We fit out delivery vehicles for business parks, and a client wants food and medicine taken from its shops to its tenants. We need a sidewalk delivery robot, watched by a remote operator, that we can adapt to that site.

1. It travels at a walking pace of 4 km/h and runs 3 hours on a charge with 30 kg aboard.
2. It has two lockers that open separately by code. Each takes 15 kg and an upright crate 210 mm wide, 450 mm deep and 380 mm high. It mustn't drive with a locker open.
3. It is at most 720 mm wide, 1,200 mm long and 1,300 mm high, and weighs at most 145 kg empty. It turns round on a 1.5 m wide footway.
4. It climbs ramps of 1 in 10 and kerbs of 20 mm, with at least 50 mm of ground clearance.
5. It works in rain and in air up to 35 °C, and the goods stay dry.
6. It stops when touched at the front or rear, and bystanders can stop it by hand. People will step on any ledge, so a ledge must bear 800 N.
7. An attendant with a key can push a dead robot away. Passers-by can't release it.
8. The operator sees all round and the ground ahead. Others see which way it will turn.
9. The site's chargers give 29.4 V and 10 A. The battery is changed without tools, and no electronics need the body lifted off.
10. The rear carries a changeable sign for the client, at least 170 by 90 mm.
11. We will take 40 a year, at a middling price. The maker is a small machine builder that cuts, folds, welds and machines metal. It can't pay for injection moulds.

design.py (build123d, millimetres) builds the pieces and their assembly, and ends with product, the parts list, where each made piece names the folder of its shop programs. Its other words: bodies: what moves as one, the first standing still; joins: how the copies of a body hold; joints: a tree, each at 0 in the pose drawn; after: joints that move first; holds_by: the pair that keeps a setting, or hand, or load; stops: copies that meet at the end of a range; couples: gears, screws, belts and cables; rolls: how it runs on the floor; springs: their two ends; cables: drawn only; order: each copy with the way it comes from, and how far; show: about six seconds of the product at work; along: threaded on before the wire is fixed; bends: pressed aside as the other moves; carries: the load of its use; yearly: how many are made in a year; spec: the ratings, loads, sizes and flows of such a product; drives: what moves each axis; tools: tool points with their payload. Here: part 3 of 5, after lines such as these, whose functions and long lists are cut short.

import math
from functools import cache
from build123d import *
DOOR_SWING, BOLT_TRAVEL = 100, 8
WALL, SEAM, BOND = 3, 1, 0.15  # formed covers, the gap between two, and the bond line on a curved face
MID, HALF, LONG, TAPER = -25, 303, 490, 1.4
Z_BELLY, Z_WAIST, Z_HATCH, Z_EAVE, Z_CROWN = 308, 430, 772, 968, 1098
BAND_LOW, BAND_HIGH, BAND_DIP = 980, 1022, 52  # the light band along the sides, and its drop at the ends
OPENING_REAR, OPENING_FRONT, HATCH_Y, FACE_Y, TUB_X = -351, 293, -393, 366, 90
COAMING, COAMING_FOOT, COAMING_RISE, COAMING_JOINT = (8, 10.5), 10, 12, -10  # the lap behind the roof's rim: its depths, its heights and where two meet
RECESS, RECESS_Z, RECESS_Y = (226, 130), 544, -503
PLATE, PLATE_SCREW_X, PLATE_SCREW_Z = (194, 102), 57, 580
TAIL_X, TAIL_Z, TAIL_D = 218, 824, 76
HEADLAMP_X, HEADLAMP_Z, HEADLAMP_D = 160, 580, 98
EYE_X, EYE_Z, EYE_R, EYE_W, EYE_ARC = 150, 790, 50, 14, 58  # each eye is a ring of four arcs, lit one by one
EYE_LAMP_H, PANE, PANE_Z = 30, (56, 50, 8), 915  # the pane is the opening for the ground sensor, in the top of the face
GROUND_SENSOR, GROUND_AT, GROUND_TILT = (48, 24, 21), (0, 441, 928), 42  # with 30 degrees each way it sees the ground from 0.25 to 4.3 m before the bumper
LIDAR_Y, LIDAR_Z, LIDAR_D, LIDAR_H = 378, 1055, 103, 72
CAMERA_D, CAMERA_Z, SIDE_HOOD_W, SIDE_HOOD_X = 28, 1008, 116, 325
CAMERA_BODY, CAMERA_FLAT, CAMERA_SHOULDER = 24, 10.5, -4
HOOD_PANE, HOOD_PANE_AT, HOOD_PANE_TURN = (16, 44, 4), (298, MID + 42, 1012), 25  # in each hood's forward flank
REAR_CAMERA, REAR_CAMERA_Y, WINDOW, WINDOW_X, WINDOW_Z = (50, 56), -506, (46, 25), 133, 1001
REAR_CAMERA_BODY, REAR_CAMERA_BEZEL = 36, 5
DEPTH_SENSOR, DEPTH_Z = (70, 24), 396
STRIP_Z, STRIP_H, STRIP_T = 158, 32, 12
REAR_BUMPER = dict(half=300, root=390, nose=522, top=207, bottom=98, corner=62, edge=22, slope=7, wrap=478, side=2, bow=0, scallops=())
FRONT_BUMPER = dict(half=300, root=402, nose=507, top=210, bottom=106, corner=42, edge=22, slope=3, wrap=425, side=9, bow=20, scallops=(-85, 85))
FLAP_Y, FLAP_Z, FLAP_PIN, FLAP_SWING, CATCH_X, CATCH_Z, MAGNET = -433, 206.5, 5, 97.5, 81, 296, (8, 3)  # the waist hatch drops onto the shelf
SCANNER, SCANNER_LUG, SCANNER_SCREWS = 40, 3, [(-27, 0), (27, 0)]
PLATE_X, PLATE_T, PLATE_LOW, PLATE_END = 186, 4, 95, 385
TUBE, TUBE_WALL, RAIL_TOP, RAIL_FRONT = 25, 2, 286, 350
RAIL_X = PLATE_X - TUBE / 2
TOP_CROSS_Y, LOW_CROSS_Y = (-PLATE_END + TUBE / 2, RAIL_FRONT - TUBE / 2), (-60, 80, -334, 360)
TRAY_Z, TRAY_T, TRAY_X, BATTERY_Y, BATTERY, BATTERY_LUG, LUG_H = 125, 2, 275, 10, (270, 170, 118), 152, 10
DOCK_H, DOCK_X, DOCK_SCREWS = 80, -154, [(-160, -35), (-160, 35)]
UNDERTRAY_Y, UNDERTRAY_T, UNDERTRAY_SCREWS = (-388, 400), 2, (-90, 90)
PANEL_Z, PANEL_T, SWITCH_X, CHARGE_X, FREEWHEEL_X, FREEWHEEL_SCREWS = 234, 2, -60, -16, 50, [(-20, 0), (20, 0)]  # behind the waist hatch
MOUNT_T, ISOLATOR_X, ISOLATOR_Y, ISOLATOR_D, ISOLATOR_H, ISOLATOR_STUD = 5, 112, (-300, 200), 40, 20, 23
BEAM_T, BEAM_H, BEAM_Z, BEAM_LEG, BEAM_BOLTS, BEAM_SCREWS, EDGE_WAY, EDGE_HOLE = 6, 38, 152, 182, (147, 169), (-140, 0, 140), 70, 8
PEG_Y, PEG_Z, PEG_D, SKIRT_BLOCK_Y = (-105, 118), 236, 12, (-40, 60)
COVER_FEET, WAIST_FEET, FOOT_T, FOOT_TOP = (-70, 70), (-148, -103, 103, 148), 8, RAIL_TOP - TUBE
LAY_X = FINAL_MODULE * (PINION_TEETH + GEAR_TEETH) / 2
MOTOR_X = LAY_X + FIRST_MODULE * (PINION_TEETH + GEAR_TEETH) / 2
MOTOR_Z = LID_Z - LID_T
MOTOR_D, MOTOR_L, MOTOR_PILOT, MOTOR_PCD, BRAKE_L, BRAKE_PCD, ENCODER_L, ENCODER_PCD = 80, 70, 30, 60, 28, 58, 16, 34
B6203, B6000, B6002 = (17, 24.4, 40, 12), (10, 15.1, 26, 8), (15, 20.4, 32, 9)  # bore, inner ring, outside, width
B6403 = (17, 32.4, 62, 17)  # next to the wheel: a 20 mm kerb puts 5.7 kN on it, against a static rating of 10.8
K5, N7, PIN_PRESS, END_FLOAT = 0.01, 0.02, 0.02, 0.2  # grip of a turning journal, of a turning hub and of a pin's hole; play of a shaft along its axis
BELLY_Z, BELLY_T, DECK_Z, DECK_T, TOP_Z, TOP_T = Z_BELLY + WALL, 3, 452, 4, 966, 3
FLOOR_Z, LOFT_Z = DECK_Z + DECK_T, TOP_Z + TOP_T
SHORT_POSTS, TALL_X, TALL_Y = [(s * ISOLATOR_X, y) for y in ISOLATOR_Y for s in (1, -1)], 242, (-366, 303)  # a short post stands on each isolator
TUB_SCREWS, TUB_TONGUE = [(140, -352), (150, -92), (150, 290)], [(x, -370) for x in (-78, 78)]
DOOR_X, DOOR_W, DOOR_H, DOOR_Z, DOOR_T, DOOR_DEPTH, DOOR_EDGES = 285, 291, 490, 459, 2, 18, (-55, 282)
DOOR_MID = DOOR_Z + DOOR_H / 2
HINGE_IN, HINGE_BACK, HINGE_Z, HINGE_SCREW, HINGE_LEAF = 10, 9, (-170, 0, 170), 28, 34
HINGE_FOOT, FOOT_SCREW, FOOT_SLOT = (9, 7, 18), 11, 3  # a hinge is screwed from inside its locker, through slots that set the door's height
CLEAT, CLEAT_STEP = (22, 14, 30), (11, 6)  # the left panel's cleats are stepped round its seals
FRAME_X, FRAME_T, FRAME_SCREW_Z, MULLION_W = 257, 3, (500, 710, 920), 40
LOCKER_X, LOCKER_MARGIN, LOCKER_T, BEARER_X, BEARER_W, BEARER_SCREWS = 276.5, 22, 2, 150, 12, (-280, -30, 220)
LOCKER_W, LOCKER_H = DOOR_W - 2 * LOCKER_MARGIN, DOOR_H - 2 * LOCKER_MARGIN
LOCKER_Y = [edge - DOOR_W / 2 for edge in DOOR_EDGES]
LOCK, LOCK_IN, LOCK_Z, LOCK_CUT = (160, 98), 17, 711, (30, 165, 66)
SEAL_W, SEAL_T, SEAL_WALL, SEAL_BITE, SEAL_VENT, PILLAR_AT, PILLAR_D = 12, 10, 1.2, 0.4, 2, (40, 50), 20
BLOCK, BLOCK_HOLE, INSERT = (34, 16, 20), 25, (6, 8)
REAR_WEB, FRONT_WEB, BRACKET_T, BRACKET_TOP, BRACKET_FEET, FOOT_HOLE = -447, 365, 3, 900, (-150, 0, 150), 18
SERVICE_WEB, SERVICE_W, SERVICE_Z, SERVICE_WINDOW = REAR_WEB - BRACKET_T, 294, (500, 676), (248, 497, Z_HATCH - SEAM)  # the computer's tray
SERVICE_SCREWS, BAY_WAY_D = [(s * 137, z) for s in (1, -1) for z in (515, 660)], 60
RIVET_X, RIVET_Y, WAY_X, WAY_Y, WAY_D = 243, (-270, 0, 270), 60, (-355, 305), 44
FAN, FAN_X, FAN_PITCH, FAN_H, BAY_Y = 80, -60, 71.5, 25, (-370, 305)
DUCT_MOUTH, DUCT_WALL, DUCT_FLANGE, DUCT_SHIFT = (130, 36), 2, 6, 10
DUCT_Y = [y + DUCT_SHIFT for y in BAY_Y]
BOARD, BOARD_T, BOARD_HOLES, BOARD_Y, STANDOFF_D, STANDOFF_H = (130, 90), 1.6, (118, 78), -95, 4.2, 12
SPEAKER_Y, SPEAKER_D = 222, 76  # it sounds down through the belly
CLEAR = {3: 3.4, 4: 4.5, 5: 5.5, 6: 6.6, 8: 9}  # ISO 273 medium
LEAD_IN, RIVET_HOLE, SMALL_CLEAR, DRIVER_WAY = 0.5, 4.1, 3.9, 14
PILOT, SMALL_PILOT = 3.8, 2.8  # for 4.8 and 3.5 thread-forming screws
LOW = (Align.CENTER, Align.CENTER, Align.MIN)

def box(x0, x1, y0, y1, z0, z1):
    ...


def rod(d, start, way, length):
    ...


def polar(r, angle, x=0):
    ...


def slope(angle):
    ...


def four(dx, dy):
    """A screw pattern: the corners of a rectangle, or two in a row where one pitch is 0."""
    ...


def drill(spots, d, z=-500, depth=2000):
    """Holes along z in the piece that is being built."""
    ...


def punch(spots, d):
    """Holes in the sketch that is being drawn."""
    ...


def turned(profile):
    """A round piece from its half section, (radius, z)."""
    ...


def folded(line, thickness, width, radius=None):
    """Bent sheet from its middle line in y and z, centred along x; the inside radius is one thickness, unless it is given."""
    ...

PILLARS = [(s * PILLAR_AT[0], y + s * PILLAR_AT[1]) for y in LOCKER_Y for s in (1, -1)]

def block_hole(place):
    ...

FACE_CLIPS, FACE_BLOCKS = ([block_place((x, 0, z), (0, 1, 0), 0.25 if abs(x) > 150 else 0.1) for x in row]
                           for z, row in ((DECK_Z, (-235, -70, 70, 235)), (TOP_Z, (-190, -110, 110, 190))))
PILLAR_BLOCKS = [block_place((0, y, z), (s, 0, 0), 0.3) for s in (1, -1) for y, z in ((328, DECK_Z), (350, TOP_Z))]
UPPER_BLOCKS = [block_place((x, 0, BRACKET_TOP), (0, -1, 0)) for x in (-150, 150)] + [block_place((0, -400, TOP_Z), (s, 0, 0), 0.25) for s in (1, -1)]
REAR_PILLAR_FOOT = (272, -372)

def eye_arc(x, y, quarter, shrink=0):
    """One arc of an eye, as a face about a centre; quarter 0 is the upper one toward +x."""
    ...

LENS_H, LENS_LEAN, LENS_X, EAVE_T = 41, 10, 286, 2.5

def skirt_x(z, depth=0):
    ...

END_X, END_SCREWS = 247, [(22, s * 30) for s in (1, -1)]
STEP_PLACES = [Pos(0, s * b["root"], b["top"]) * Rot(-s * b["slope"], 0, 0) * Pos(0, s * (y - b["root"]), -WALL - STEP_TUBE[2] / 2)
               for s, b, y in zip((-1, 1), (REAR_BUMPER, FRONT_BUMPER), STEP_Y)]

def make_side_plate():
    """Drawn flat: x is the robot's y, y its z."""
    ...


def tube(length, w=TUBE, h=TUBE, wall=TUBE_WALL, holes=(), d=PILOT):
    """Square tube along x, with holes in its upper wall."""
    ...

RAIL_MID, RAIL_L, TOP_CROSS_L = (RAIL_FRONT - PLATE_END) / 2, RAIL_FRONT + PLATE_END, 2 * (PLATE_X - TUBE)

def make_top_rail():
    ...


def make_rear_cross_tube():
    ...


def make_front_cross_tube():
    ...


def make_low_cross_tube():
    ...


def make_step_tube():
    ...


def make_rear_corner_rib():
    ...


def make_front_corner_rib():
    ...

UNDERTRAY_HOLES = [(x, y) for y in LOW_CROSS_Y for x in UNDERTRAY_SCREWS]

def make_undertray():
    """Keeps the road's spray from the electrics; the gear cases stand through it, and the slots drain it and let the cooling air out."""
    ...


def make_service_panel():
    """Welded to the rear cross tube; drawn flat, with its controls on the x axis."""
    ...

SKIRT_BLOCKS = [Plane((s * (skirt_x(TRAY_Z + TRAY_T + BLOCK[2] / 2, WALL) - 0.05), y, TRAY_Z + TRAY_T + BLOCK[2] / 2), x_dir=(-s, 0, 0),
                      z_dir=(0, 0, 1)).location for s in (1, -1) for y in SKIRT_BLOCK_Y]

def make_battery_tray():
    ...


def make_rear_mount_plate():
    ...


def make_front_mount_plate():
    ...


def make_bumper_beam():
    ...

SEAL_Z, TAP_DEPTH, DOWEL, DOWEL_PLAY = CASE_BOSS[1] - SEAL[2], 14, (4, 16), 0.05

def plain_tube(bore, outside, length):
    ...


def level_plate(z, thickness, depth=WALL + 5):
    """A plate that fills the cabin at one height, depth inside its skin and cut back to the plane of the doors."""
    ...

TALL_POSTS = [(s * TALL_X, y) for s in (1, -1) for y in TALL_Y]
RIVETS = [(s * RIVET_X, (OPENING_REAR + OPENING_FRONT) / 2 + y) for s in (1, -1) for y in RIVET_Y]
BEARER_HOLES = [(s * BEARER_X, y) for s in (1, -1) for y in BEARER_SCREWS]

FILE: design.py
FOOT_HOLES = [(x, web + FOOT_HOLE) for web in (REAR_WEB, FRONT_WEB) for x in BRACKET_FEET]
HEAD_HOLES = [(x, FRONT_WEB - FOOT_HOLE) for x in (-150, 150)]
FANS, WAYS = [(FAN_X, y) for y in BAY_Y], [(WAY_X, y) for y in WAY_Y]
FAN_HOLES = [(x + dx, y + dy) for x, y in FANS for dx, dy in four(FAN_PITCH, FAN_PITCH)]
BELLY_WAYS, LOFT_WAYS = [(0, 130), (0, -195)], [(WAY_X, 310), (WAY_X, -400)]
BOARD_SCREWS = [(x, BOARD_Y + y) for x, y in four(*BOARD_HOLES)]


def make_belly_tray():
    with BuildPart() as p:
        with BuildSketch():
            with Locations((0, -27)):
                RectangleRounded(340, 716, 64)
            with Locations((0, FACE_Y - SEAM)):  # this tongue closes the belly between the tubs, up to the face
                RectangleRounded(2 * (TUB_X - SEAM), 60, 3, align=(Align.CENTER, Align.MAX))
            punch(SHORT_POSTS, CLEAR[8])
            punch([(s * x, y) for s in (1, -1) for x, y in TUB_SCREWS] + TUB_TONGUE, CLINCH[5][1])
            punch(BELLY_WAYS, WAY_D)
            punch([(0, SPEAKER_Y)], SPEAKER_D)
            punch(BOARD_SCREWS, STANDOFF_D)
            punch(unit_holes("Safety controller") + unit_holes("Inertial sensor"), CLEAR[4])
            punch(UNIT_NUTS, CLINCH[4][1])
            with Locations(*[(0, y) for y in DUCT_Y]), GridLocations(14, 0, 9, 1):  # a grille under each duct
                SlotOverall(DUCT_MOUTH[1] - 2, 10, rotation=90, mode=Mode.SUBTRACT)
        extrude(amount=BELLY_T)
    return p.part


def make_deck():
    with BuildPart() as p:
        add(level_plate(DECK_Z, DECK_T))
        drill(SHORT_POSTS + TALL_POSTS, CLEAR[8])
        drill([block_hole(b) for b in DECK_BLOCKS + FACE_CLIPS] + [(s * REAR_PILLAR_FOOT[0], REAR_PILLAR_FOOT[1]) for s in (1, -1)], CLEAR[5])
        drill(FOOT_HOLES + BEARER_HOLES, CLEAR[5])
        drill(RIVETS, RIVET_HOLE)
        drill(FAN_HOLES, CLEAR[4])
        drill(FANS, FAN - 4)
        drill(WAYS, WAY_D)
    return p.part


def make_duct():
    """Leads one fan to its own grille in the belly tray. The rear fan blows fresh air onto the computer's fins and the front fan
    draws it out: about 12 l/s, which 120 W warm by 8 K."""
    high, (wide, long), (x, y) = DECK_Z - BELLY_Z - BELLY_T, DUCT_MOUTH, (FAN_X, -DUCT_SHIFT)
    neck, screws = high - DUCT_FLANGE, [(x + dx, y + dy) for dx, dy in four(FAN_PITCH, FAN_PITCH)]
    with BuildPart() as p:
        for wall, mode in ((DUCT_WALL, Mode.ADD), (0, Mode.SUBTRACT)):
            with BuildSketch():
                RectangleRounded(wide + 2 * wall, long + 2 * wall, 4 + wall)
            with BuildSketch(Plane((x, y, neck))) as throat:
                RectangleRounded(FAN - 4 + 2 * wall, FAN - 4 + 2 * wall, FAN / 2 - 4 + wall)
            loft(mode=mode)
        with BuildSketch(Plane((x, y, neck))):
            RectangleRounded(FAN + 6, FAN + 6, 6)
            add(throat.sketch_local, mode=Mode.SUBTRACT)
        extrude(amount=DUCT_FLANGE)
        drill(screws, CLEAR[4], neck, DUCT_FLANGE)
        with BuildSketch(Plane.XY.offset(neck)):  # pockets that keep the nuts from turning
            with Locations(*screws):
                RegularPolygon(NUTS[4][0] / 2 + 0.1, 6, major_radius=False)
        extrude(amount=DUCT_FLANGE / 2, mode=Mode.SUBTRACT)
    return p.part

def make_top_plate():
    with BuildPart() as p:
        add(level_plate(TOP_Z + 6, TOP_T, COAMING[1] + 2.5))
        drill(TALL_POSTS, CLEAR[8])
        drill([block_hole(b) for b in TOP_BLOCKS] + HEAD_HOLES, CLEAR[5])
        drill(RIVETS, RIVET_HOLE)
        drill(PILLARS, PILLAR_D + 2)
        drill([block_hole(b) for b in UPPER_BLOCKS[:2]], DRIVER_WAY)
        drill(LOFT_WAYS, WAY_D)
        drill([(0, LIDAR_Y)], 7)
        drill([(x, LIDAR_Y + y) for x, y in FOOT_DOWELS], MAST_DOWEL[0] + 0.2)
        drill([at for name in ("Aerial", "Status lamp") for at in unit_holes(name)], CLEAR[4])
        with BuildSketch():
            with Locations((0, MID)), GridLocations(290, 300, 2, 2):
                RectangleRounded(130, 230, 25)
        extrude(amount=TOP_T, mode=Mode.SUBTRACT)
    return p.part


DECK_BLOCKS = PILLAR_BLOCKS[::2]
TOP_BLOCKS = FACE_BLOCKS + PILLAR_BLOCKS[1::2] + UPPER_BLOCKS[2:]
SLOT = [(15, 4.5), (12.5, 4.5), (12.5, 8.2), (10.2, 8.2), (6.5, 4.5)]  # one side of a T-slot of the 30 x 30 profile
POST_SECTION = [tuple(round(v, 2) for v in Vector(x, y).rotate(Axis.Z, 90 * k))[:2] for k in range(4)
                for x, y in [(x, -y) for x, y in SLOT] + SLOT[::-1] + [(15, 14), (14, 15)]]
POST_CORE, POST_TAP, SHORT_L, TALL_L = 6.8, 26, DECK_Z - BELLY_Z - BELLY_T, TOP_Z - FLOOR_Z


def post(length):
    with BuildPart() as p:
        with BuildSketch():
            Polygon(*POST_SECTION, align=None)
            Circle(POST_CORE / 2, mode=Mode.SUBTRACT)
        extrude(amount=length)
        for z in (0, length - POST_TAP):
            drill([(0, 0)], 8, z, POST_TAP)
    return p.part


def make_short_post():
    return post(SHORT_L)


def make_tall_post():
    return post(TALL_L)


def make_slot_nut():
    with BuildPart() as p:
        with BuildSketch(Plane.XZ):
            Polygon((-7.5, 0), (-7.5, -2), (-4, -5.5), (4, -5.5), (7.5, -2), (7.5, 0), align=None)
        extrude(amount=10, both=True)
        Hole(2.5)
    return p.part


TRIM_L = OPENING_FRONT - OPENING_REAR - 2 * SEAM
SILL = [(233, DECK_Z), (233, DECK_Z - 3), (275, DECK_Z - 3), (275, 442), (284, 442), (299, 431.5), (299, 430), (302.5, 430), (302, 433), (285, 445), (278, 445),
        (278, DECK_Z)]
LENS_FOOT = (LENS_X, BAND_LOW + SEAM / 2)
up_lens = lambda along, back=0: (LENS_FOOT[0] - along * math.sin(math.radians(LENS_LEAN)) - back, LENS_FOOT[1] + along * math.cos(math.radians(LENS_LEAN)))
EAVE = [(233, LOFT_Z), (DOOR_X + 0.5, LOFT_Z), (DOOR_X + 0.5, TOP_Z), (290, TOP_Z), (289.3, BAND_LOW), (LENS_X + 0.1, BAND_LOW), up_lens(LENS_H - 2),
        up_lens(LENS_H - 2, EAVE_T), up_lens(0, EAVE_T), (LENS_X - EAVE_T, LOFT_Z + 3), (233, LOFT_Z + 3)]


def trim_strip(section):
    with BuildPart() as p:
        with BuildSketch(Plane.XZ):
            Polygon(*section, align=None)
        extrude(amount=TRIM_L / 2, both=True)
        drill([(RIVET_X, y) for y in RIVET_Y], RIVET_HOLE)
    return p.part


def make_sill():
    return trim_strip(SILL)


def make_eave():
    return trim_strip(EAVE)


def cover_block(hole):
    """Its mitred end is bonded to a cover."""
    length, width, high = BLOCK
    lean = high / 2 * slope(TAPER)
    with BuildPart() as p:
        with BuildSketch(Plane.XZ):
            Polygon((-lean, -high / 2), (length, -high / 2), (length, high / 2), (lean, high / 2), align=None)
        extrude(amount=width / 2, both=True)
        drill([(BLOCK_HOLE, 0)], hole)
    return p.part


def make_cover_block():
    return cover_block(PILOT)


def make_skirt_block():
    return cover_block(INSERT[0])


def make_face_clip():
    """Bonded to the face, it forks over the deck's edge; the pip on its sprung arm drops into a hole, and lets go at a pull of about 45 N."""
    length, width, high = BLOCK
    under, over = high / 2, high / 2 + DECK_T + 0.1
    root, top = 5, over + 4.3
    with BuildPart() as p:
        with BuildSketch(Plane.XZ):
            Polygon((-under * slope(TAPER), -under), (length - 10, -under), (length, 0), (length, under - 1.5), (length - 4, under), (root, under), (root, over),
                    (length - 5, over), (length - 1, over + 1.5), (length - 1, top), (top * slope(TAPER), top), align=None)
        extrude(amount=width / 2, both=True)
        add(Solid.make_cone(CLEAR[5] / 2 - 0.1, CLEAR[5] / 2 - 1.1, 0.6, Plane((BLOCK_HOLE, 0, over), z_dir=(0, 0, -1))))
    return p.part


PEG_L = round(skirt_x(PEG_Z, WALL) - PLATE_X + 8)


def make_skirt_peg():
    with BuildPart() as p:
        add(rod(PEG_D, (-5, 0, 0), (1, 0, 0), PEG_L + 5))
        split(bisect_by=Plane((0, 0, 0), z_dir=(1, 0, -slope(TAPER))))
    return p.part


LOCKER_TOP = DOOR_MID + LOCKER_H / 2
PILLAR_L, PILLAR_HOLE = Z_CROWN - WALL - BOND - LOCKER_TOP, 22


def make_roof_pillar():
    with BuildPart() as p:
        Cylinder(PILLAR_D / 2, PILLAR_L, align=LOW)
        drill([(0, 0)], PILOT, 0, PILLAR_HOLE)
    return p.part


MAST_H, LIDAR_TAP, LIDAR_SCREW = LIDAR_Z - LOFT_Z, 7.1, 95.25
MAST = [(4.5, 0), (27.5, 0), (28, 0.5), (28, 6), (18, 14), (18, MAST_H - 0.5), (17.5, MAST_H), (4.5, MAST_H)]
MAST_DOWEL, FOOT_DOWELS, HEAD_DOWELS = (4, 10), four(42, 0), four(24, 0)  # they set the lidar's heading


def make_lidar_mast():
    d, deep = MAST_DOWEL[0] - PIN_PRESS, MAST_DOWEL[1] / 2 + 1
    with BuildPart() as p:
        add(turned(MAST))
        drill(FOOT_DOWELS, d, 0, deep)
        drill(HEAD_DOWELS, d, MAST_H - deep, deep)
    return p.part


def bracket(height, width, way):
    """An upright tray for the electronics. Its web lies at z = 0 and is as high as y; the foot folds to +z, the head to way."""
    t = BRACKET_T
    with BuildPart() as p:
        add(folded([(t / 2, 30), (t / 2, t / 2), (height - t / 2, t / 2), (height - t / 2, way)], t, width))
        add([rod(CLINCH[5][1], (x, -1, FOOT_HOLE), (0, 1, 0), 5) for x in BRACKET_FEET], mode=Mode.SUBTRACT)
    return p.part


REAR_BRACKET, FRONT_BRACKET, SERVICE_TRAY = (Plane((0, y, FLOOR_Z), x_dir=(-1, 0, 0), z_dir=(0, 1, 0)).location for y in (REAR_WEB, FRONT_WEB, SERVICE_WEB))
REAR_WAYS, FRONT_WAYS = [(-183, 305)], [(s * 125, HEADLAMP_Z - FLOOR_Z) for s in (1, -1)] + [(0, 420)]
SERVICE_HOLES = [(x, z - FLOOR_Z) for x, z in SERVICE_SCREWS]


def seen_from(place, x, y, z):
    return (place.inverse() * Pos(x, y, z)).position


def make_rear_bracket():
    with BuildPart() as p:
        add(bracket(BRACKET_TOP + BRACKET_T - FLOOR_Z, 470, -33))
        add([box(s * 205 - 31, s * 205 + 31, BRACKET_TOP - FLOOR_Z - 6, 600, -50, 5) for s in (1, -1)], mode=Mode.SUBTRACT)
        add([rod(CLEAR[5], seen_from(REAR_BRACKET, *block_hole(b), BRACKET_TOP - 1), (0, 1, 0), 5) for b in UPPER_BLOCKS[:2]], mode=Mode.SUBTRACT)
        width, low, high = SERVICE_WINDOW
        with BuildSketch():
            with Locations((0, (low + high) / 2 - FLOOR_Z)):
                RectangleRounded(width, high - low, 6)
        extrude(amount=BRACKET_T, mode=Mode.SUBTRACT)
        drill(SERVICE_HOLES, CLINCH[5][1])
        drill(unit_holes("Router", REAR_BRACKET), CLEAR[4])
        drill([(s * TAIL_X, TAIL_Z - FLOOR_Z) for s in (1, -1)], CLEAR[5])
        drill(REAR_WAYS, BAY_WAY_D)
    return p.part


def make_service_tray():
    """It carries the computer in front and the switch behind. Their plugs stand up under the window's open top, where a hand pulls them;
    then the tray draws straight out through the rear hatch."""
    with BuildPart() as p:
        with BuildSketch():
            with Locations((0, sum(SERVICE_Z) / 2 - FLOOR_Z)):
                RectangleRounded(SERVICE_W, SERVICE_Z[1] - SERVICE_Z[0], 6)
            punch(SERVICE_HOLES, CLEAR[5])
            punch(unit_holes("Computer", SERVICE_TRAY) + unit_holes("Network switch", SERVICE_TRAY) + [(s * PLATE_SCREW_X, PLATE_SCREW_Z - FLOOR_Z)
                for s in (1, -1)], CLEAR[4])
        extrude(amount=BRACKET_T)
    return p.part


def make_front_bracket():
    with BuildPart() as p:
        add(bracket(TOP_Z - FLOOR_Z, 350, -30))
        add([rod(CLINCH[5][1], seen_from(FRONT_BRACKET, x, y, TOP_Z - 4), (0, 1, 0), 5) for x, y in HEAD_HOLES], mode=Mode.SUBTRACT)
        drill([at for name in ("Stop receiver", "Brow lamp") for at in unit_holes(name, FRONT_BRACKET)], CLEAR[4])
        drill(FRONT_WAYS, BAY_WAY_D)
    return p.part


# ================================================================ lockers and doors
BOLT_X, BOLT = 266, (8, 20)  # the latch bolt's middle, and its section
STRIKE, DOOR_MAGNET_Z = (BOLT[0] + 1, BOLT[1] + 4), 20  # the bolt's slot in the locker's wall, and the magnet above it
LEAD_WAY, LEAD_HOLE = (225, LOCK_Z - DOOR_MID + 180), 10  # where a door's lead leaves its locker


FOOT_SCREW_X, CLEAT_SCREW = FRAME_X + FRAME_T + HINGE_FOOT[0] / 2, (CLEAT[0] + CLEAT_STEP[0]) / 2
CLEAT_SCREW_X = DOOR_X - DOOR_T - CLEAT_SCREW


def locker_channel(doors):
    """One side wall, at z = 0, with half of the floor and ceiling; two are welded into a tube. doors is the way along x to the door's end."""
    t, half = LOCKER_T, LOCKER_H / 2 - LOCKER_T / 2
    with BuildPart() as p:
        add(folded([(-half, LOCKER_W / 2), (-half, t / 2), (half, t / 2), (half, LOCKER_W / 2)], t, 2 * LOCKER_X))
        drill([(-doors * CLEAT_SCREW_X, z) for z in HINGE_Z], CLEAR[5], -1, 4)
        add(rod(CLEAR[5], (PILLAR_AT[0], half - 3, LOCKER_W / 2 - PILLAR_AT[1]), (0, 1, 0), 6), mode=Mode.SUBTRACT)
    return p.part


def make_locker_half():
    """The half that carries the hinges."""
    with BuildPart() as p:
        add(locker_channel(1))
        drill([LEAD_WAY], LEAD_HOLE, -1, 4)
        with BuildSketch():
            with Locations(*[(FOOT_SCREW_X, z + s * FOOT_SCREW) for z in HINGE_Z for s in (1, -1)]):
                SlotCenterToCenter(FOOT_SLOT, CLEAR[4], rotation=90)
        extrude(amount=LOCKER_T, mode=Mode.SUBTRACT)
    return p.part


def make_latch_half():
    with BuildPart() as p:
        add(locker_channel(-1))
        with Locations((-BOLT_X, LOCK_Z - DOOR_MID, 0)):
            Box(*STRIKE, LOCKER_T, align=LOW, mode=Mode.SUBTRACT)
    return p.part


def make_panel_cleat():
    """Its end at x = 0 is welded to the left panel, its face at z = 0 lies on a locker's wall; the screws hold 12 N each against the seals"""
    length, high, width = CLEAT
    with BuildPart() as p:
        add(box(0, length, -width / 2, width / 2, -high, 0))
        add(box(0, CLEAT_STEP[0], -width / 2, width / 2, -CLEAT_STEP[1], 0), mode=Mode.SUBTRACT)
        drill([(CLEAT_SCREW, 0)], 5)
    return p.part


def make_strike_box():
    """Closes the bolt's slot from behind, so that no rain passes the door's seal there, and holds the magnet for the lock's door contact"""
    with BuildPart() as p:
        Box(2 * (BOLT_X - FACE_X), 2 * DOOR_MAGNET_Z + 12, 8, align=(Align.CENTER, Align.CENTER, Align.MAX))
        Box(*STRIKE, 11, mode=Mode.SUBTRACT)
        drill([(0, DOOR_MAGNET_Z)], MAGNET[0] + 0.2, -MAGNET[1], MAGNET[1])
    return p.part


BEARER_H, BEARER_SPAN, BEARER_TAP = DOOR_MID - LOCKER_H / 2 - FLOOR_Z, (-310, 250), 17


def make_bearer():
    with BuildPart() as p:
        add(box(-BEARER_W / 2, BEARER_W / 2, *BEARER_SPAN, 0, BEARER_H))
        drill([(0, y) for y in BEARER_SCREWS], 5, 0, BEARER_TAP)
    return p.part


HINGE_Y = [edge - HINGE_BACK for edge in DOOR_EDGES]
FRAME_SCREWS = [(y, z) for y in TALL_Y for z in FRAME_SCREW_Z]


def make_frame_plate():
    """Drawn flat: x is the robot's y, y its z. The same blank carries the doors on the right and the panel on the left."""
    with BuildPart() as p:
        with BuildSketch():
            with Locations(((TALL_Y[0] + TALL_Y[1]) / 2, (FLOOR_Z + TOP_Z) / 2)):
                RectangleRounded(TALL_Y[1] - TALL_Y[0] + 24, TALL_L - SEAM, 3)
            with Locations(*[(y, DOOR_MID) for y in LOCKER_Y]):
                RectangleRounded(LOCKER_W + 1, LOCKER_H + 1, 4, mode=Mode.SUBTRACT)
            punch(FRAME_SCREWS, CLEAR[5])
        extrude(amount=FRAME_T)
    return p.part


FACE_X, HEADER_H, HEADER_WALL = FRAME_X + FRAME_T, 15, 1.5
HEADER_Z = TOP_Z - SEAM / 2 - HEADER_H / 2
JAMB_Y, JAMB_T = (OPENING_REAR + BOND, OPENING_FRONT - BOND - 3), 3
HEADER_L, MULLION_L = JAMB_Y[1] - JAMB_Y[0] - JAMB_T, TALL_L - SEAM - HEADER_H


def make_header():
    return tube(HEADER_L, DOOR_X - FACE_X, HEADER_H, HEADER_WALL)


def make_mullion():
    return tube(MULLION_L, MULLION_W, DOOR_X - FACE_X)


def make_jamb():
    """Closes the step between the cabin's leaning side and the upright doors; drawn flat in x and z."""
    low, high = FLOOR_Z + SEAM / 2, TOP_Z - SEAM / 2
    out = lambda z: HALF - 1.5 - (z - Z_WAIST) * slope(TAPER)
    with BuildPart() as p:
        with BuildSketch():
            Polygon((FACE_X, low), (out(low), low), (out(high), high), (FACE_X, high), align=None)
        extrude(amount=JAMB_T)
    return p.part


def pan(width, height, depth):
    """A tray of sheet with four flanges and open corners; its face lies at z = 0 and the flanges rise."""
    t, relief = DOOR_T, 2 * DOOR_T + 0.5
    with BuildPart() as p:
        for span, length, angle in ((height, width, 0), (width, height, 90)):
            half = span / 2 - t / 2
            add(folded([(-half, depth), (-half, t / 2), (half, t / 2), (half, depth)], t, length - 2 * relief).rotate(Axis.Z, angle))
    return p.part


def make_door():
    """Its hinges are at +x."""
    lock, notch = LOCK_Z - DOOR_MID, HINGE_FOOT[2] + 2
    with BuildPart() as p:
        add(pan(DOOR_W, DOOR_H, DOOR_DEPTH))
        add(box(LOCK_CUT[0] - DOOR_W / 2, LOCK_CUT[1] - DOOR_W / 2, -lock - LOCK_CUT[2] / 2, -lock + LOCK_CUT[2] / 2, -1, 3), mode=Mode.SUBTRACT)
        drill([(x - DOOR_W / 2 + LOCK_IN + LOCK[0] / 2, y - lock) for x, y in LOCK_SCREWS], CLEAR[3], -1, 4)
        for z in HINGE_Z:
            add(box(DOOR_W / 2 - 3, DOOR_W / 2 + 1, z - notch, z + notch, 2 * DOOR_T + 0.5, 30), mode=Mode.SUBTRACT)
            add([rod(CLEAR[3], (DOOR_W / 2 - 3, z + s * HINGE_SCREW, HINGE_IN), (1, 0, 0), 4) for s in (1, -1)], mode=Mode.SUBTRACT)
    return p.part


def make_left_panel():
    with BuildPart() as p:
        add(pan(HEADER_L - SEAM, MULLION_L, DOOR_X - FACE_X))
    return p.part


def make_door_seal():
    """Four lengths of hollow D-section, mitred and glued into a frame and vented to the dry side. It is drawn as it sits, its crown pressed flat
    by the locker's edge to two thirds of its free height"""
    x, y, high = (LOCKER_W - LOCKER_T) / 2, (LOCKER_H - LOCKER_T) / 2, DOOR_X - DOOR_T - LOCKER_X + SEAL_BITE
    with BuildPart() as p:
        with BuildLine() as path:
            Polyline((x, 0), (x, y), (-x, y), (-x, -y), (x, -y), close=True)
        for wall, mode in ((0, Mode.ADD), (SEAL_WALL, Mode.SUBTRACT)):
            with BuildSketch(Plane.XZ) as section:
                with Locations((x, high / 2)):
                    Rectangle(SEAL_W - 2 * wall, high - 2 * wall)
                fillet(section.vertices().group_by(Axis.Y)[-1], high / 2 - wall)
            sweep(path=path.wire(), transition=Transition.RIGHT, mode=mode)
        add(rod(SEAL_VENT, (-x, 0, high / 3), (1, 0, 0), 2 * x), mode=Mode.SUBTRACT)
    return p.part


KNUCKLE = 5 * math.sin(math.radians(DOOR_SWING)) + 7 * math.cos(math.radians(DOOR_SWING))  # the leaf's bridge meets the lug at full swing


HINGE_WALL = HINGE_BACK - LOCKER_MARGIN  # the locker's wall, seen from the hinge's pin


def make_hinge_base():
    """It sits in the corner between the frame plate and the locker's wall."""
    back, (long, thick, half) = FACE_X - DOOR_X + HINGE_IN, HINGE_FOOT
    with BuildPart() as p:
        add([box(back, back + 2, -7, 7, -half, half), box(back, back + long, HINGE_WALL, HINGE_WALL + thick, -half, half)])
        add(box(back, 0, -KNUCKLE, KNUCKLE, -6, 6))
        Cylinder(KNUCKLE, 12)
        Cylinder(2, 26)
        add([rod(4, (back + long / 2, HINGE_WALL, s * FOOT_SCREW), (0, 1, 0), thick) for s in (1, -1)], mode=Mode.SUBTRACT)
    return p.part


def make_hinge_leaf():
    with BuildPart() as p:
        add(box(-4, HINGE_IN - DOOR_T, -6, HINGE_BACK - DOOR_T, -HINGE_LEAF, HINGE_LEAF))
        fillet(p.edges().filter_by(Axis.Z).group_by(Axis.X)[-1].sort_by(Axis.Y)[-1], DOOR_T + 0.2)
        add(box(-5, 5, -7, 8, -6.1, 6.1), mode=Mode.SUBTRACT)
        Cylinder(2.04, 26.2, mode=Mode.SUBTRACT)
        add([rod(3, (0, 0, s * HINGE_SCREW), (0, 1, 0), 8) for s in (1, -1)], mode=Mode.SUBTRACT)
    return p.part


LOCK_SCREWS, LOCK_BEZEL, LOCK_BODY = four(100, 82), 6, (LOCK_CUT[0] - LOCK_IN - LOCK[0] / 2 + 0.5, 120)
BOLT_Z, BOLT_TIP = BOLT_X - DOOR_X, LOCKER_MARGIN - 2 - LOCK_IN - LOCK[0] / 2


def make_keypad_lock():
    """Its bezel lies on the door at z = 0: a finger pull toward -x, twelve keys toward +x, the latch behind."""
    x0, x1 = LOCK_BODY[0], LOCK_BODY[0] + LOCK_BODY[1]
    with BuildPart() as p:
        with BuildSketch():
            RectangleRounded(*LOCK, 4)
        extrude(amount=LOCK_BEZEL)
        chamfer(p.edges().group_by(Axis.Z)[-1], 1.5)
        add(box(x0, x1, -32, 32, -30, 0))
        add(rod(16, (x1 - 25, 0, -30), (0, 0, -1), 6))  # inside release
        add([box(-22, 2, -26, 26, -12, 7), box(-58, -26, -10, 10, 2, 7), box(14, 68, -36, 36, 4, 7)], mode=Mode.SUBTRACT)
        with BuildSketch(Plane.XY.offset(4)):
            with Locations((41, 0)), GridLocations(15, 16, 3, 4):
                Circle(4.5)
        extrude(amount=2.5)
        drill(LOCK_SCREWS, 3, 0, 4.5)
        add(box(x0 - 1, x0 + 10, -BOLT[1] / 2 - 0.1, BOLT[1] / 2 + 0.1, BOLT_Z - BOLT[0] / 2 - 0.1, BOLT_Z + BOLT[0] / 2 + 0.1), mode=Mode.SUBTRACT)
        add(box(BOLT_TIP + 20, BOLT_TIP + 32 + BOLT_TRAVEL, -13.1, 13.1, BOLT_Z - BOLT[0] / 2 - 0.1, BOLT_Z + BOLT[0] / 2 + 0.1), mode=Mode.SUBTRACT)
    return p.part


def make_lock_bolt():
    with BuildPart() as p:
        add(box(BOLT_TIP, BOLT_TIP + 20, -BOLT[1] / 2, BOLT[1] / 2, BOLT_Z - BOLT[0] / 2, BOLT_Z + BOLT[0] / 2))
        chamfer(p.edges().filter_by(Axis.Y).group_by(Axis.X)[0].sort_by(Axis.Z)[0], 5)  # lead-in
        add(box(BOLT_TIP + 20, BOLT_TIP + 32, -13, 13, BOLT_Z - BOLT[0] / 2, BOLT_Z + BOLT[0] / 2))
    return p.part


# ================================================================ electrics: bought units, and the distribution board
def facing(at, way, x_dir=None):
    return Plane(at, z_dir=way).location if x_dir is None else Plane(at, x_dir=x_dir, z_dir=way).location


UP, DOWN, AHEAD, BACK, RIGHT, LEFT = (0, 0, 1), (0, 0, -1), (0, 1, 0), (0, -1, 0), (1, 0, 0), (-1, 0, 0)
hung = lambda x, y, z: facing((x, y, z), DOWN, RIGHT)
on_tray = lambda x, y: Pos(x, y, BELLY_Z + BELLY_T)
on_web = lambda place, x, z: place * Pos(x, z - FLOOR_Z, BRACKET_T)
UNITS = {  # what it is, grams, finish, size, screw pitch, cooling fins, sockets, thickness of its carrier, places
    "Motor driver": ("sealed dual brushless motor driver 24 V, 2 x 30 A, IP65, with CAN and charger inhibit", 900, "blue anodised aluminium", (190, 84, 32), (176, 28), 0, 10, MOUNT_T,
                     [facing((0, -300, RAIL_TOP), DOWN, LEFT)]),
    "Contactor": ("sealed DC contactor 24 V 80 A, IP67, with mirror contact", 380, "black plastic", (54, 60, 56), (42, 0), 0, 3, MOUNT_T,
                  [hung(x, 220, RAIL_TOP) for x in (-70, 70)]),
    "Main fuse": ("sealed fuse box 32 V, IP67, with minus bar: 60 A drives, 15 A converter, 15 A charger, 3 A safety", 240, "red plastic", (84, 66, 44), (70, 0),
                  0, 6, MOUNT_T, [hung(0, 220, RAIL_TOP)]),
    "Converter": ("DC converter 24 V to 12 V, 240 W", 850, "aluminium", (160, 66, 42), (146, 36), 9, 2, BELLY_T, [on_tray(0, -300)]),
    "Safety controller": ("two-channel safety controller 24 V with two brake outputs", 650, "yellow plastic", (190, 80, 60), (170, 60), 0, 12, BELLY_T, [on_tray(0, 10)]),
    "Inertial sensor": ("inertial measurement unit 5 V, USB", 60, "orange plastic", (44, 40, 22), (30, 0), 0, 1, BELLY_T, [on_tray(62, -185) * Rot(0, 0, 180)]),
    "Computer": ("fanless industrial computer 12 V 60 W", 4200, "black anodised aluminium", (230, 170, 72), (200, 140), 13, 10, BRACKET_T,
                 [on_web(SERVICE_TRAY, 0, sum(SERVICE_Z) / 2)]),
    "Network switch": ("8-port Ethernet switch 12 V 30 W, with power over Ethernet", 420, "blue paint", (130, 66, 26), (110, 0), 0, 8, BRACKET_T,
                       [facing((0, SERVICE_WEB, 636), BACK, RIGHT)]),
    "Router": ("multi-SIM 4G and 5G router 8 W, powered over Ethernet", 520, "dark grey paint", (130, 60, 32), (110, 0), 0, 3, BRACKET_T,
               [on_web(REAR_BRACKET, 0, 860)]),
    "Speaker": ("weatherproof speaker with amplifier and microphone 12 V 15 W", 600, "black plastic", (116, 90, 44), (100, 0), 0, 2, BELLY_T,
                [on_tray(0, SPEAKER_Y) * Rot(0, 0, 180)]),
    "Stop receiver": ("radio emergency stop receiver 24 V", 480, "yellow plastic", (120, 80, 44), (100, 0), 0, 1, BRACKET_T, [on_web(FRONT_BRACKET, 0, 545)]),
    "Brow lamp": ("LED ring lamp 12 V 3 W, four segments set over RS-485", 160, "white plastic", (120, 120, EYE_LAMP_H), (0, 60), 0, 2, BRACKET_T,
                  [on_web(FRONT_BRACKET, s * EYE_X, EYE_Z) for s in (1, -1)]),
    "Aerial": ("LTE and GNSS puck aerial", 140, "black plastic", (70, 70, 22), (50, 0), 0, 1, TOP_T, [Pos(0, y, LOFT_Z) for y in (-345, -40)]),
    "Status lamp": ("RGB LED bar 12 V 6 W, with CAN input and two indicator outputs", 110, "white plastic", (190, 16, 36), (160, 0), 0, 4, TOP_T,
                    [facing((0, -474, TOP_Z), DOWN, LEFT)]),
}
UNIT_TAP, SOCKET_Z = 10, 13
# the slot between chassis and cabin takes no tool, so these are screwed through ears from their own side: from under the chassis, or from inside the belly
EARED, EAR_T, EAR_W = ("Motor driver", "Contactor", "Main fuse", "Converter", "Speaker"), 7, 12
UPPER_SOCKETS = {"Main fuse": [(-33, 1, 32)], "Computer": [(-23, 1, 40)], "Safety controller": [(x, -1, 45) for x in (-86, -70, 70, 86)]}  # x, side and height
PLUG_PITCH, PLUG_ROW = 16, 29
PLUGS = {name: ((k - 3) * PLUG_PITCH, side * PLUG_ROW) for side, row in (
    (-1, ("supply", "computer", "switch", "rear fan", "tail lamps", "status lamp", "control")),
    (1, ("speaker", "lidar", "front fan", "headlamps", "brow lamps", "rear lock", "front lock"))) for k, name in enumerate(row)} | {"doors": (36, 6)}


def sockets(name):
    """A unit's sockets as x, side and height: its row along +y, then those higher up."""
    length, count = UNITS[name][3][0], UNITS[name][6]
    return [((k - (count - 1) / 2) * min(24, (length - 4) / count), 1, SOCKET_Z) for k in range(count)] + UPPER_SOCKETS.get(name, [])


def unit_screws(name):
    return [place * Pos(x, y, 0) for place in UNITS[name][8] for x, y in four(*UNITS[name][4])]


def unit_holes(name, carrier=Location()):
    return [(round(at.X, 2), round(at.Y, 2)) for at in ((carrier.inverse() * place).position for place in unit_screws(name))]


def unit(name):
    """A boxed unit that stands on z = 0, tapped M4 from below or with ears in its ends, with keyed sockets in its long sides."""
    (length, width, high), pitch, fins = UNITS[name][3:6]
    with BuildPart() as p:
        with BuildSketch():
            RectangleRounded(length, width, 40 if name == "Brow lamp" else min(5, width / 4))
        extrude(amount=high)
        chamfer(p.edges().group_by(Axis.Z)[-1], 1.5)
        for k in range(fins):
            x = (k - (fins - 1) / 2) * (length - 24) / fins
            add(box(x - 4, x + 4, -width, width, high - 12, high + 1), mode=Mode.SUBTRACT)
        for x, side, z in sockets(name):
            out = lambda a, b: sorted((side * (width / 2 + a), side * (width / 2 + b)))
            add(box(x - 6, x + 6, *out(-1, 5), z - 6, z + 7))
            add([box(x - 4.5, x + 4.5, *out(0, 6), z - 4.5, z + 4.5), box(x - 1.5, x + 1.5, *out(0, 6), z, z + 6)], mode=Mode.SUBTRACT)
        if name == "Computer":  # it stands on two feet
            add(box(-85, 85, -width, width, 0, 3), mode=Mode.SUBTRACT)
        if name == "Brow lamp":
            add([Solid.extrude(eye_arc(0, 0, quarter).translate((0, 0, high)), (0, 0, -4)) for quarter in range(4)], mode=Mode.SUBTRACT)
        if name == "Speaker":
            add(turned([(0, 0), (SPEAKER_D / 2, 0), (14, 12), (0, 8)]), mode=Mode.SUBTRACT)
        if name in EARED:
            with BuildSketch(Plane.XY.offset(EAR_T)):
                with Locations(*four(pitch[0] + 2 * EAR_W, pitch[1])):
                    SlotCenterToCenter(2 * EAR_W, EAR_W)
            extrude(amount=high, mode=Mode.SUBTRACT)
        drill(four(*pitch), CLEAR[4] if name in EARED else 4, 0, UNIT_TAP)
    return p.part


def make_distribution_board():
    with BuildPart() as p:
        with BuildSketch():
            RectangleRounded(*BOARD, 3)
            punch(four(*BOARD_HOLES), 3.2)
        extrude(amount=BOARD_T)
    return p.part


def battery_tongues(play=0):
    """The lug and the contact block at the pack's left end, which slide into the dock."""
    x = -BATTERY[0] / 2
    with BuildPart() as p:
        add([box(-BATTERY_LUG - 12 - play, x, -25 - play, 25 + play, 0, LUG_H + play), box(x - 14 - play, x, -24 - play, 24 + play, 40 - play, 62 + play)])
        if not play:
            chamfer([e for e in p.edges() if e.center().X < x - 13 and e.center().Z > 1 and abs((e % 0).X) < 0.5], 2)  # lead-ins
    return p.solids()


def make_battery():
    """It slides in from the right and plugs itself into the dock; one wing screw holds it."""
    length, width, high = BATTERY
    with BuildPart() as p:
        Box(length, width, high, align=LOW)
        fillet(p.edges().filter_by(Axis.X), 6)
        add([*battery_tongues(), box(length / 2, BATTERY_LUG + 12, -25, 25, 0, LUG_H)])
        add(box(length / 2, length / 2 + 24, -50, 50, 78, 94))  # handle
        add(box(length / 2, length / 2 + 14, -40, 40, 70, 100), mode=Mode.SUBTRACT)
        drill([(BATTERY_LUG, 0)], CLEAR[5], 0, LUG_H)
    return p.part


def make_battery_dock():
    with BuildPart() as p:
        add(box(-BATTERY_LUG - 22, -BATTERY[0] / 2, -45, 45, 0, DOCK_H))
        add(battery_tongues(0.3), mode=Mode.SUBTRACT)
        drill([(DOCK_X, y) for y in (-24, 0, 24)], 9, DOCK_H - 5, 5)  # sockets for plus, data and minus
        drill(DOCK_SCREWS, 6, 0, 12)
    return p.part


def make_lidar():
    r = LIDAR_D / 2
    with BuildPart() as p:
        add(turned([(0, 0), (r - 1, 0), (r, 1), (r, 16), (r - 1, 17), (r - 1, 56), (r, 57), (r, LIDAR_H - 3), (r - 3, LIDAR_H), (0, LIDAR_H)]))
        drill([(0, 0)], 6.35, 0, LIDAR_TAP)  # 1/4-20 UNC tripod thread
        drill(HEAD_DOWELS, MAST_DOWEL[0] + DOWEL_PLAY, 0, MAST_DOWEL[1] / 2 + 1)
    return p.part


def lens(z, r, high):
    """A shallow dome that stands on a face at z."""
    big = (r * r + high * high) / (2 * high)
    return Solid.make_sphere(big, Plane((0, 0, z + high - big))) & box(-r - 1, r + 1, -r - 1, r + 1, z - 0.5, z + high + 1)


def make_camera():
    with BuildPart() as p:
        r = CAMERA_BODY / 2
        add(turned([(0, -24), (r - 1, -24), (r, -23), (r, CAMERA_SHOULDER), (CAMERA_D / 2, CAMERA_SHOULDER), (CAMERA_D / 2, 2), (12, 3), (0, 3)]))
        add(box(-20, 20, CAMERA_FLAT, 20, -24, CAMERA_SHOULDER), mode=Mode.SUBTRACT)
        add(lens(3, 10, 6))
    return p.part


def make_rear_camera():
    with BuildPart() as p:
        Box(*REAR_CAMERA, REAR_CAMERA_BEZEL, align=(Align.CENTER, Align.CENTER, Align.MAX))
        chamfer(p.edges().group_by(Axis.Z)[-1], REAR_CAMERA_BEZEL - 0.5)
        Box(REAR_CAMERA_BODY, REAR_CAMERA_BODY, 44, align=(Align.CENTER, Align.CENTER, Align.MAX))
        add(lens(0, 17, 12))
    return p.part


def make_proximity_sensor():
    with BuildPart() as p:
        Box(*WINDOW, 22, align=(Align.CENTER, Align.CENTER, Align.MAX))
    return p.part


def make_depth_sensor():
    with BuildPart() as p:
        Box(*DEPTH_SENSOR, 21, align=LOW)
        drill([(-22, 0), (0, 0), (22, 0)], 13, 19.5, 5)
    return p.part


def make_ground_sensor():
    with BuildPart() as p:
        Box(*GROUND_SENSOR, align=(Align.CENTER, Align.CENTER, Align.MAX))
        drill(four(22, 0), 13, -1.5, 5)
    return p.part


def make_scanner():
    """It hangs head down through the pod's floor, levelled by its two lugs, and draws out downward with its lead."""
    with BuildPart() as p:
        Box(SCANNER, SCANNER, 34, align=LOW)
        Box(2 * SCANNER_SCREWS[1][0] + 10, 12, SCANNER_LUG, align=LOW)
        add(turned([(0, 0), (19, 0), (17.5, -24), (15, -26), (0, -26)]))
        drill(SCANNER_SCREWS, SMALL_CLEAR)
        add([box(-4.5, 4.5, -21, -14, 21.5, 30.5), box(-1.5, 1.5, -21, -14, 28, 32)], mode=Mode.SUBTRACT)  # keyed socket
    return p.part


def make_headlamp():
    r = HEADLAMP_D / 2
    with BuildPart() as p:
        add(turned([(0, -38), (r - 16, -38), (r, -22), (r, 2), (r - 3, 4), (r - 8, 3), (r - 9, 0), (15, -20), (0, -20)]))
        add(lens(-20, 13, 9))
    return p.part


TAIL_L, SPACER_L = 45, SERVICE_WEB - RECESS_Y - WALL


def make_tail_lamp():
    with BuildPart() as p:
        add(turned([(0, 0), (TAIL_D / 2, 0), (TAIL_D / 2, TAIL_L), (TAIL_D / 2 - 3, TAIL_L + 4), (0, TAIL_L + 4)]))
        add(lens(TAIL_L + 4, TAIL_D / 2 - 5, 10))
        drill([(0, 0)], 5, 0, 12)
    return p.part


def make_stop_button():
    return turned([(0, -36), (10, -36), (10, -18), (11, -18), (11, 0), (15, 0), (15, 4), (10, 6), (10, 8), (17, 9), (17, 14), (13, 17), (9, 18), (8, 22),
                   (0, 23)])


def make_main_switch():
    with BuildPart() as p:
        add(turned([(0, -36), (10, -36), (10, -18), (11, -18), (11, 0), (14.5, 0), (14.5, 4), (0, 4)]))
        add(box(-12, 12, -3, 3, 4, 16))
    return p.part


def make_charging_socket():
    return turned([(0, -30), (10, -30), (10, -18), (11, -18), (11, 0), (14.5, 0), (14.5, 4), (12, 4), (12, 12), (11, 13), (0, 13)])


DRUM_WAYS, DRUM_Z = [(6, -3), (-6, -3)], 6.1  # both Bowden cables end on the drum of the freewheel lever
LEVER_Z, LEVER_HUB, BARREL_X, BARREL_D, BARREL_Z, KEY_SWING = (20.1, 30), 11, 14.5, 14, 11, 90


def make_freewheel_unit():
    """Its lever turns a quarter between two pegs, and stays at either in a detent."""
    with BuildPart() as p:
        with BuildSketch():
            RectangleRounded(54, 42, 6)
        extrude(amount=20)
        add([box(5, 11, 10, 18, 20, 27), box(-18, -10, -11, -5, 20, 27)])
        drill([(0, 0)], 10.1, 6, 14)
        drill([(0, 0)], 14.2, 6, 3.2)
        drill([(BARREL_X, 0)], BARREL_D + 0.1, BARREL_Z, 10)
        drill(DRUM_WAYS, 5.2, 0, DRUM_Z)
        drill(FREEWHEEL_SCREWS, 4, 0, UNIT_TAP)
    return p.part

def make_freewheel_lever():
    low, high = LEVER_Z
    with BuildPart() as p:
        add(turned([(0, DRUM_Z), (7, DRUM_Z), (7, 9.1), (5, 9.1), (5, low), (LEVER_HUB, low), (LEVER_HUB, high), (0, high)]))
        add(box(-5, 5, 0, 42, low, high))
        fillet(p.edges().filter_by(Axis.Z).group_by(Axis.Y)[-1], 4)
        drill([(BARREL_X, 0)], BARREL_D + 0.2, low, high - low)
    return p.part


def make_freewheel_lock():
    """The barrel stands in a scallop of the lever's hub until the attendant's key turns its flat to the hub; the key then comes out only with the brakes on."""
    low, high = LEVER_Z
    with BuildPart() as p:
        add(rod(BARREL_D, (0, 0, BARREL_Z + 0.1), UP, high - BARREL_Z - 0.1))
        add(box(-10, 10, BARREL_X - LEVER_HUB - 0.2, 10, low - 0.1, high), mode=Mode.SUBTRACT)
        add(box(-4, 4, -1, 1, BARREL_Z + 3, high), mode=Mode.SUBTRACT)  # keyway
    return p.part


def make_panel_nut():
    with BuildPart() as p:
        with BuildSketch():
            RegularPolygon(15, 8)
            Circle(11, mode=Mode.SUBTRACT)
        extrude(amount=6)
    return p.part


def make_fan():
    with BuildPart() as p:
        with BuildSketch():
            RectangleRounded(FAN, FAN, 4)
            Circle(FAN / 2 - 2, mode=Mode.SUBTRACT)
            Circle(17)
            with PolarLocations(26, 7):
                Rectangle(28, 6, rotation=35)
            punch(four(FAN_PITCH, FAN_PITCH), 4.3)
        extrude(amount=FAN_H)
    return p.part


LOFT_COLLAR = 8  # what condenses on the top plate runs off its edges, and not down onto the computer


def grommet(plate, d=WAY_D, collar=1.5):
    r, bore = d / 2, d / 2 - min(3, d / 5)
    return turned([(bore, -1.5), (r + 2, -1.5), (r + 2, 0), (r, 0), (r, plate), (r + 2, plate), (r + 2, plate + collar), (bore, plate + collar)])


def make_cable_bush():
    r, bore = EDGE_HOLE / 2 + 0.15, 2.8
    return turned([(bore, 0.2), (r, 0.2), (r, BEAM_T), (r + 2, BEAM_T), (r + 2, BEAM_T + 1.5), (bore, BEAM_T + 1.5)])


def make_hex_spacer():
    with BuildPart() as p:
        with BuildSketch():
            RegularPolygon(4, 6, major_radius=False)
        extrude(amount=SPACER_L)
        for z in (0, SPACER_L - 12):
            drill([(0, 0)], 4, z, 12)
    return p.part


def make_isolator():
    with BuildPart() as p:
        r = ISOLATOR_D / 2
        add(turned([(0, 0), (r, 0), (r, 2), (r - 2, ISOLATOR_H / 2), (r, ISOLATOR_H - 2), (r, ISOLATOR_H), (0, ISOLATOR_H)]))
        add(rod(8, (0, 0, ISOLATOR_H), UP, ISOLATOR_STUD))
        drill([(0, 0)], 8, 0, 9)
    return p.part


# ================================================================ standard parts
CLINCH = {4: (7.9, 5.4), 5: (8.7, 6.4)}
HEADS = {"ISO4762": {3: (5.5, 3), 4: (7, 4), 5: (8.5, 5), 6: (10, 6), 8: (13, 8), 6.35: (9.5, 6.35)},
         "ISO7380": {3: (5.7, 1.65), 4: (7.6, 2.2), 5: (9.5, 2.75), 6: (10.5, 3.3), 8: (14, 4.4)}, "TAPPING": {4.8: (9.1, 3.9), 3.5: (6.6, 2.9)}}
NUTS = {4: (7, 3.2, 5), 8: (13, 6.8, 9.2), 12: (18, 10.8, 14.4)}


@cache
def screw(standard, d, length):
    across, high = HEADS[standard][d]
    r, tip = across / 2, 0.8 * d if standard == "TAPPING" else 0.12 * d
    head = [(r, high - 0.1 * d), (r - 0.1 * d, high)] if standard == "ISO4762" else [(r, 0.15 * high), (0.85 * r, 0.55 * high), (0.45 * r, high)]
    with BuildPart() as p:
        add(turned([(0, -length), (0.5 if standard == "TAPPING" else d / 2 - tip, -length), (d / 2, tip - length), (d / 2, 0), (r, 0), *head, (0, high)]))
        with BuildSketch(Plane.XY.offset(high)):
            RegularPolygon(0.2 * across, 6)
        extrude(amount=-high / 2, mode=Mode.SUBTRACT)
    return p.part


@cache
def lock_nut(d):
    flats, body, high = NUTS[d]
    with BuildPart() as p:
        with BuildSketch():
            RegularPolygon(flats / 2, 6, major_radius=False)
        extrude(amount=body)
        Cylinder(0.45 * flats, high, align=LOW)
        Hole(d / 2)
    return p.part


def bearing_rings(size):
    bore, inner, outside, width = size
    return plain_tube(bore, inner, width), plain_tube(inner + 0.2, outside, width)


def clinch_nut(d):
    body, shank = CLINCH[d]
    return turned([(d / 2, -0.9), (shank / 2, -0.9), (shank / 2, 0), (body / 2, 0), (body / 2, 2), (d / 2, 2)])


def o_ring(bore, cord):
    with BuildPart() as p:
        Torus((bore + cord) / 2, cord / 2)
    return p.part


def threaded_insert():
    d, length = INSERT
    return turned([(2.5, 0), (d / 2, 0), (d / 2, -length), (2.5, -length)])


def wing_screw(length):
    with BuildPart() as p:
        add(turned([(0, -length), (2, -length), (2.5, 0.5 - length), (2.5, 0), (5.5, 0), (4.5, 6.5), (0, 6.5)]))
        with BuildSketch(Plane.YZ):
            with Locations((-8, 7.5), (8, 7.5)):
                Circle(4.5)
            Polygon((-4, 1), (4, 1), (10, 6), (-10, 6), align=None)
        extrude(amount=1.2, both=True)
    return p.part


def magnet():
    d, high = MAGNET
    return turned([(0, 0), (d / 2 - 0.15, 0), (d / 2, 0.2), (d / 2, high - 0.2), (d / 2 - 0.15, high), (0, high)])


def dowel(d, length):
    return turned([(0, 0), (0.4 * d, 0), (d / 2, 0.1 * d), (d / 2, length - 0.1 * d), (0.4 * d, length), (0, length)])


def rivet(grip):
    return turned([(0, 2.4), (2.4, 1.7), (3.5, 0), (2, 0), (2, -grip), (3.5, -grip), (2.4, -grip - 1.7), (0, -grip - 2.4)])


# ================================================================ places
SIDES = (1, -1)
upright = lambda x, y=0, z=0: facing((x, y, z), RIGHT, AHEAD)  # for pieces drawn in the robot's y and z
turned_round = lambda y: Pos(0, y, 0) * Rot(0, 0, 180)
on_both = lambda frames, places: [frame * place for frame in frames for place in places]
spots = lambda points, z, way=UP: [facing((x, y, z), way) for x, y in points]
sideways = lambda points, x, way=1: [facing((s * x, y, z), (s * way, 0, 0), AHEAD) for s in SIDES for y, z in points]
at_z = lambda *heights: [Pos(0, 0, z) for z in heights]
FLIP, TRIM_Y = Rot(180, 0, 0), (OPENING_REAR + OPENING_FRONT) / 2
LAY, MOTOR = Pos(LAY_X, 0, 0), Pos(MOTOR_X, 0, MOTOR_Z)
BRAKE, ENCODER = MOTOR * Pos(0, 0, -MOTOR_L), MOTOR * Pos(0, 0, -MOTOR_L - BRAKE_L)
BUMPERS = [turned_round(0), Location()]
RIB_PLACES = [facing((0, 0, STRIP_Z - s * PLATE_T / 2), (0, 0, s), (s, 0, 0)) for s in SIDES]
HINGE_HALVES, LATCH_HALVES = ([facing((0, y + s * LOCKER_W / 2, DOOR_MID), (0, -s, 0), (s, 0, 0)) for y in LOCKER_Y] for s in SIDES)
CLEATS = [facing((DOOR_T - DOOR_X, y + s * LOCKER_W / 2, DOOR_MID + z), (0, -s, 0), RIGHT) for s in SIDES for y in LOCKER_Y for z in HINGE_Z]
DOORS = [facing((DOOR_X, y, DOOR_MID), LEFT, AHEAD) for y in LOCKER_Y]
LOCKS = [upright(DOOR_X, edge - DOOR_W + LOCK_IN + LOCK[0] / 2, LOCK_Z) for edge in DOOR_EDGES]
HINGES = [Pos(DOOR_X - HINGE_IN, y, DOOR_MID + z) for y in HINGE_Y for z in HINGE_Z]
END_PLATES = [facing((s * END_X, FRONT_BUMPER["root"] + 2, STRIP_Z), BACK, (s, 0, 0)) for s in SIDES]
LEFT_HOOD = Pos(0, MID, 0) * Rot(0, 0, 180) * Pos(0, -MID, 0)
HOOD_PANES = [facing((s * HOOD_PANE_AT[0], *HOOD_PANE_AT[1:]), polar(1, 90 - s * HOOD_PANE_TURN), polar(1, -s * HOOD_PANE_TURN)) for s in SIDES]
lens_places = lambda span: [facing((s * LENS_X, sum(span) / 2, LENS_FOOT[1]), (s, 0, slope(LENS_LEAN)), (0, s, 0)) for s in SIDES]
TUB_FIXINGS = [(s * x, y) for s in SIDES for x, y in TUB_SCREWS] + TUB_TONGUE
BASE_FEET = [(x, TOP_CROSS_Y[0]) for x in WAIST_FEET] + [(x, TOP_CROSS_Y[1]) for x in COVER_FEET]
on_panel = lambda x: facing((x, -PLATE_END - PANEL_T, PANEL_Z), BACK, RIGHT)
behind_panel = lambda x: facing((x, -PLATE_END, PANEL_Z), AHEAD, RIGHT)
PACK, SKIRT_HOLES = Pos(0, BATTERY_Y, TRAY_Z + TRAY_T), [block_hole(b) for b in SKIRT_BLOCKS]
PLATE_SCREWS = [(s * PLATE_SCREW_X, PLATE_SCREW_Z) for s in SIDES]
TAILS = [(s * TAIL_X, TAIL_Z) for s in SIDES]
lengthways = lambda points, y, way: [facing((x, y, z), way, RIGHT) for x, z in points]
LONG_UNIT_SCREWS = [(name, place * Pos(0, 0, EAR_T)) for name in EARED for place in unit_screws(name)]
SHORT_UNIT_SCREWS = [(name, place * Pos(0, 0, -UNITS[name][7]) * FLIP) for name in UNITS if name not in EARED for place in unit_screws(name)]
UNIT_NUTS = unit_holes("Converter") + unit_holes("Speaker")


def copies(piece, places):
    return [place * piece for place in places]


if __name__ == "__main__":
    axle_inner, axle_outer = bearing_rings(B6203)
    wheel_inner, wheel_outer = bearing_rings(B6403)
    lay_inner, lay_outer = bearing_rings(B6000)
    hub_inner, hub_outer = bearing_rings(B6002)
    assembly = Compound(children=[
        *copies(make_side_plate(), [upright(PLATE_X), upright(-PLATE_X - PLATE_T)]),  # Side plate
        *copies(make_top_rail(), [Pos(s * RAIL_X, RAIL_MID, RAIL_TOP - TUBE / 2) * Rot(0, 0, 90) for s in SIDES]),  # Top rail
        Pos(0, TOP_CROSS_Y[0], RAIL_TOP - TUBE / 2) * FLIP * make_rear_cross_tube(),  # Rear cross tube-1
        Pos(0, TOP_CROSS_Y[1], RAIL_TOP - TUBE / 2) * FLIP * make_front_cross_tube(),  # Front cross tube-1
        *copies(make_low_cross_tube(), [Pos(0, y, TRAY_Z - TUBE / 2) * FLIP for y in LOW_CROSS_Y]),  # Low cross tube
        *copies(make_step_tube(), STEP_PLACES),  # Step tube
        *copies(make_rear_corner_rib(), on_both(BUMPERS[:1], RIB_PLACES[::-1])),  # Rear corner rib
        *copies(make_front_corner_rib(), RIB_PLACES),  # Front corner rib
        on_panel(0) * Pos(0, 0, -PANEL_T) * make_service_panel(),  # Service panel-1
        Pos(0, 0, TRAY_Z - TUBE - UNDERTRAY_T) * make_undertray(),  # Undertray-1
        *copies(screw("TAPPING", 4.8, 13), spots(UNDERTRAY_HOLES, TRAY_Z - TUBE - UNDERTRAY_T, DOWN)),  # Undertray screw
        Pos(0, BATTERY_Y, TRAY_Z) * make_battery_tray(),  # Battery tray-1
        Pos(0, 0, RAIL_TOP) * make_rear_mount_plate(),  # Rear mount plate-1
        Pos(0, 0, RAIL_TOP) * make_front_mount_plate(),  # Front mount plate-1
        *copies(make_bumper_beam(), [turn * facing((0, b["nose"] - WALL, BEAM_Z), BACK, UP) for turn, b in zip(BUMPERS, (REAR_BUMPER, FRONT_BUMPER))]),  # Bumper beam
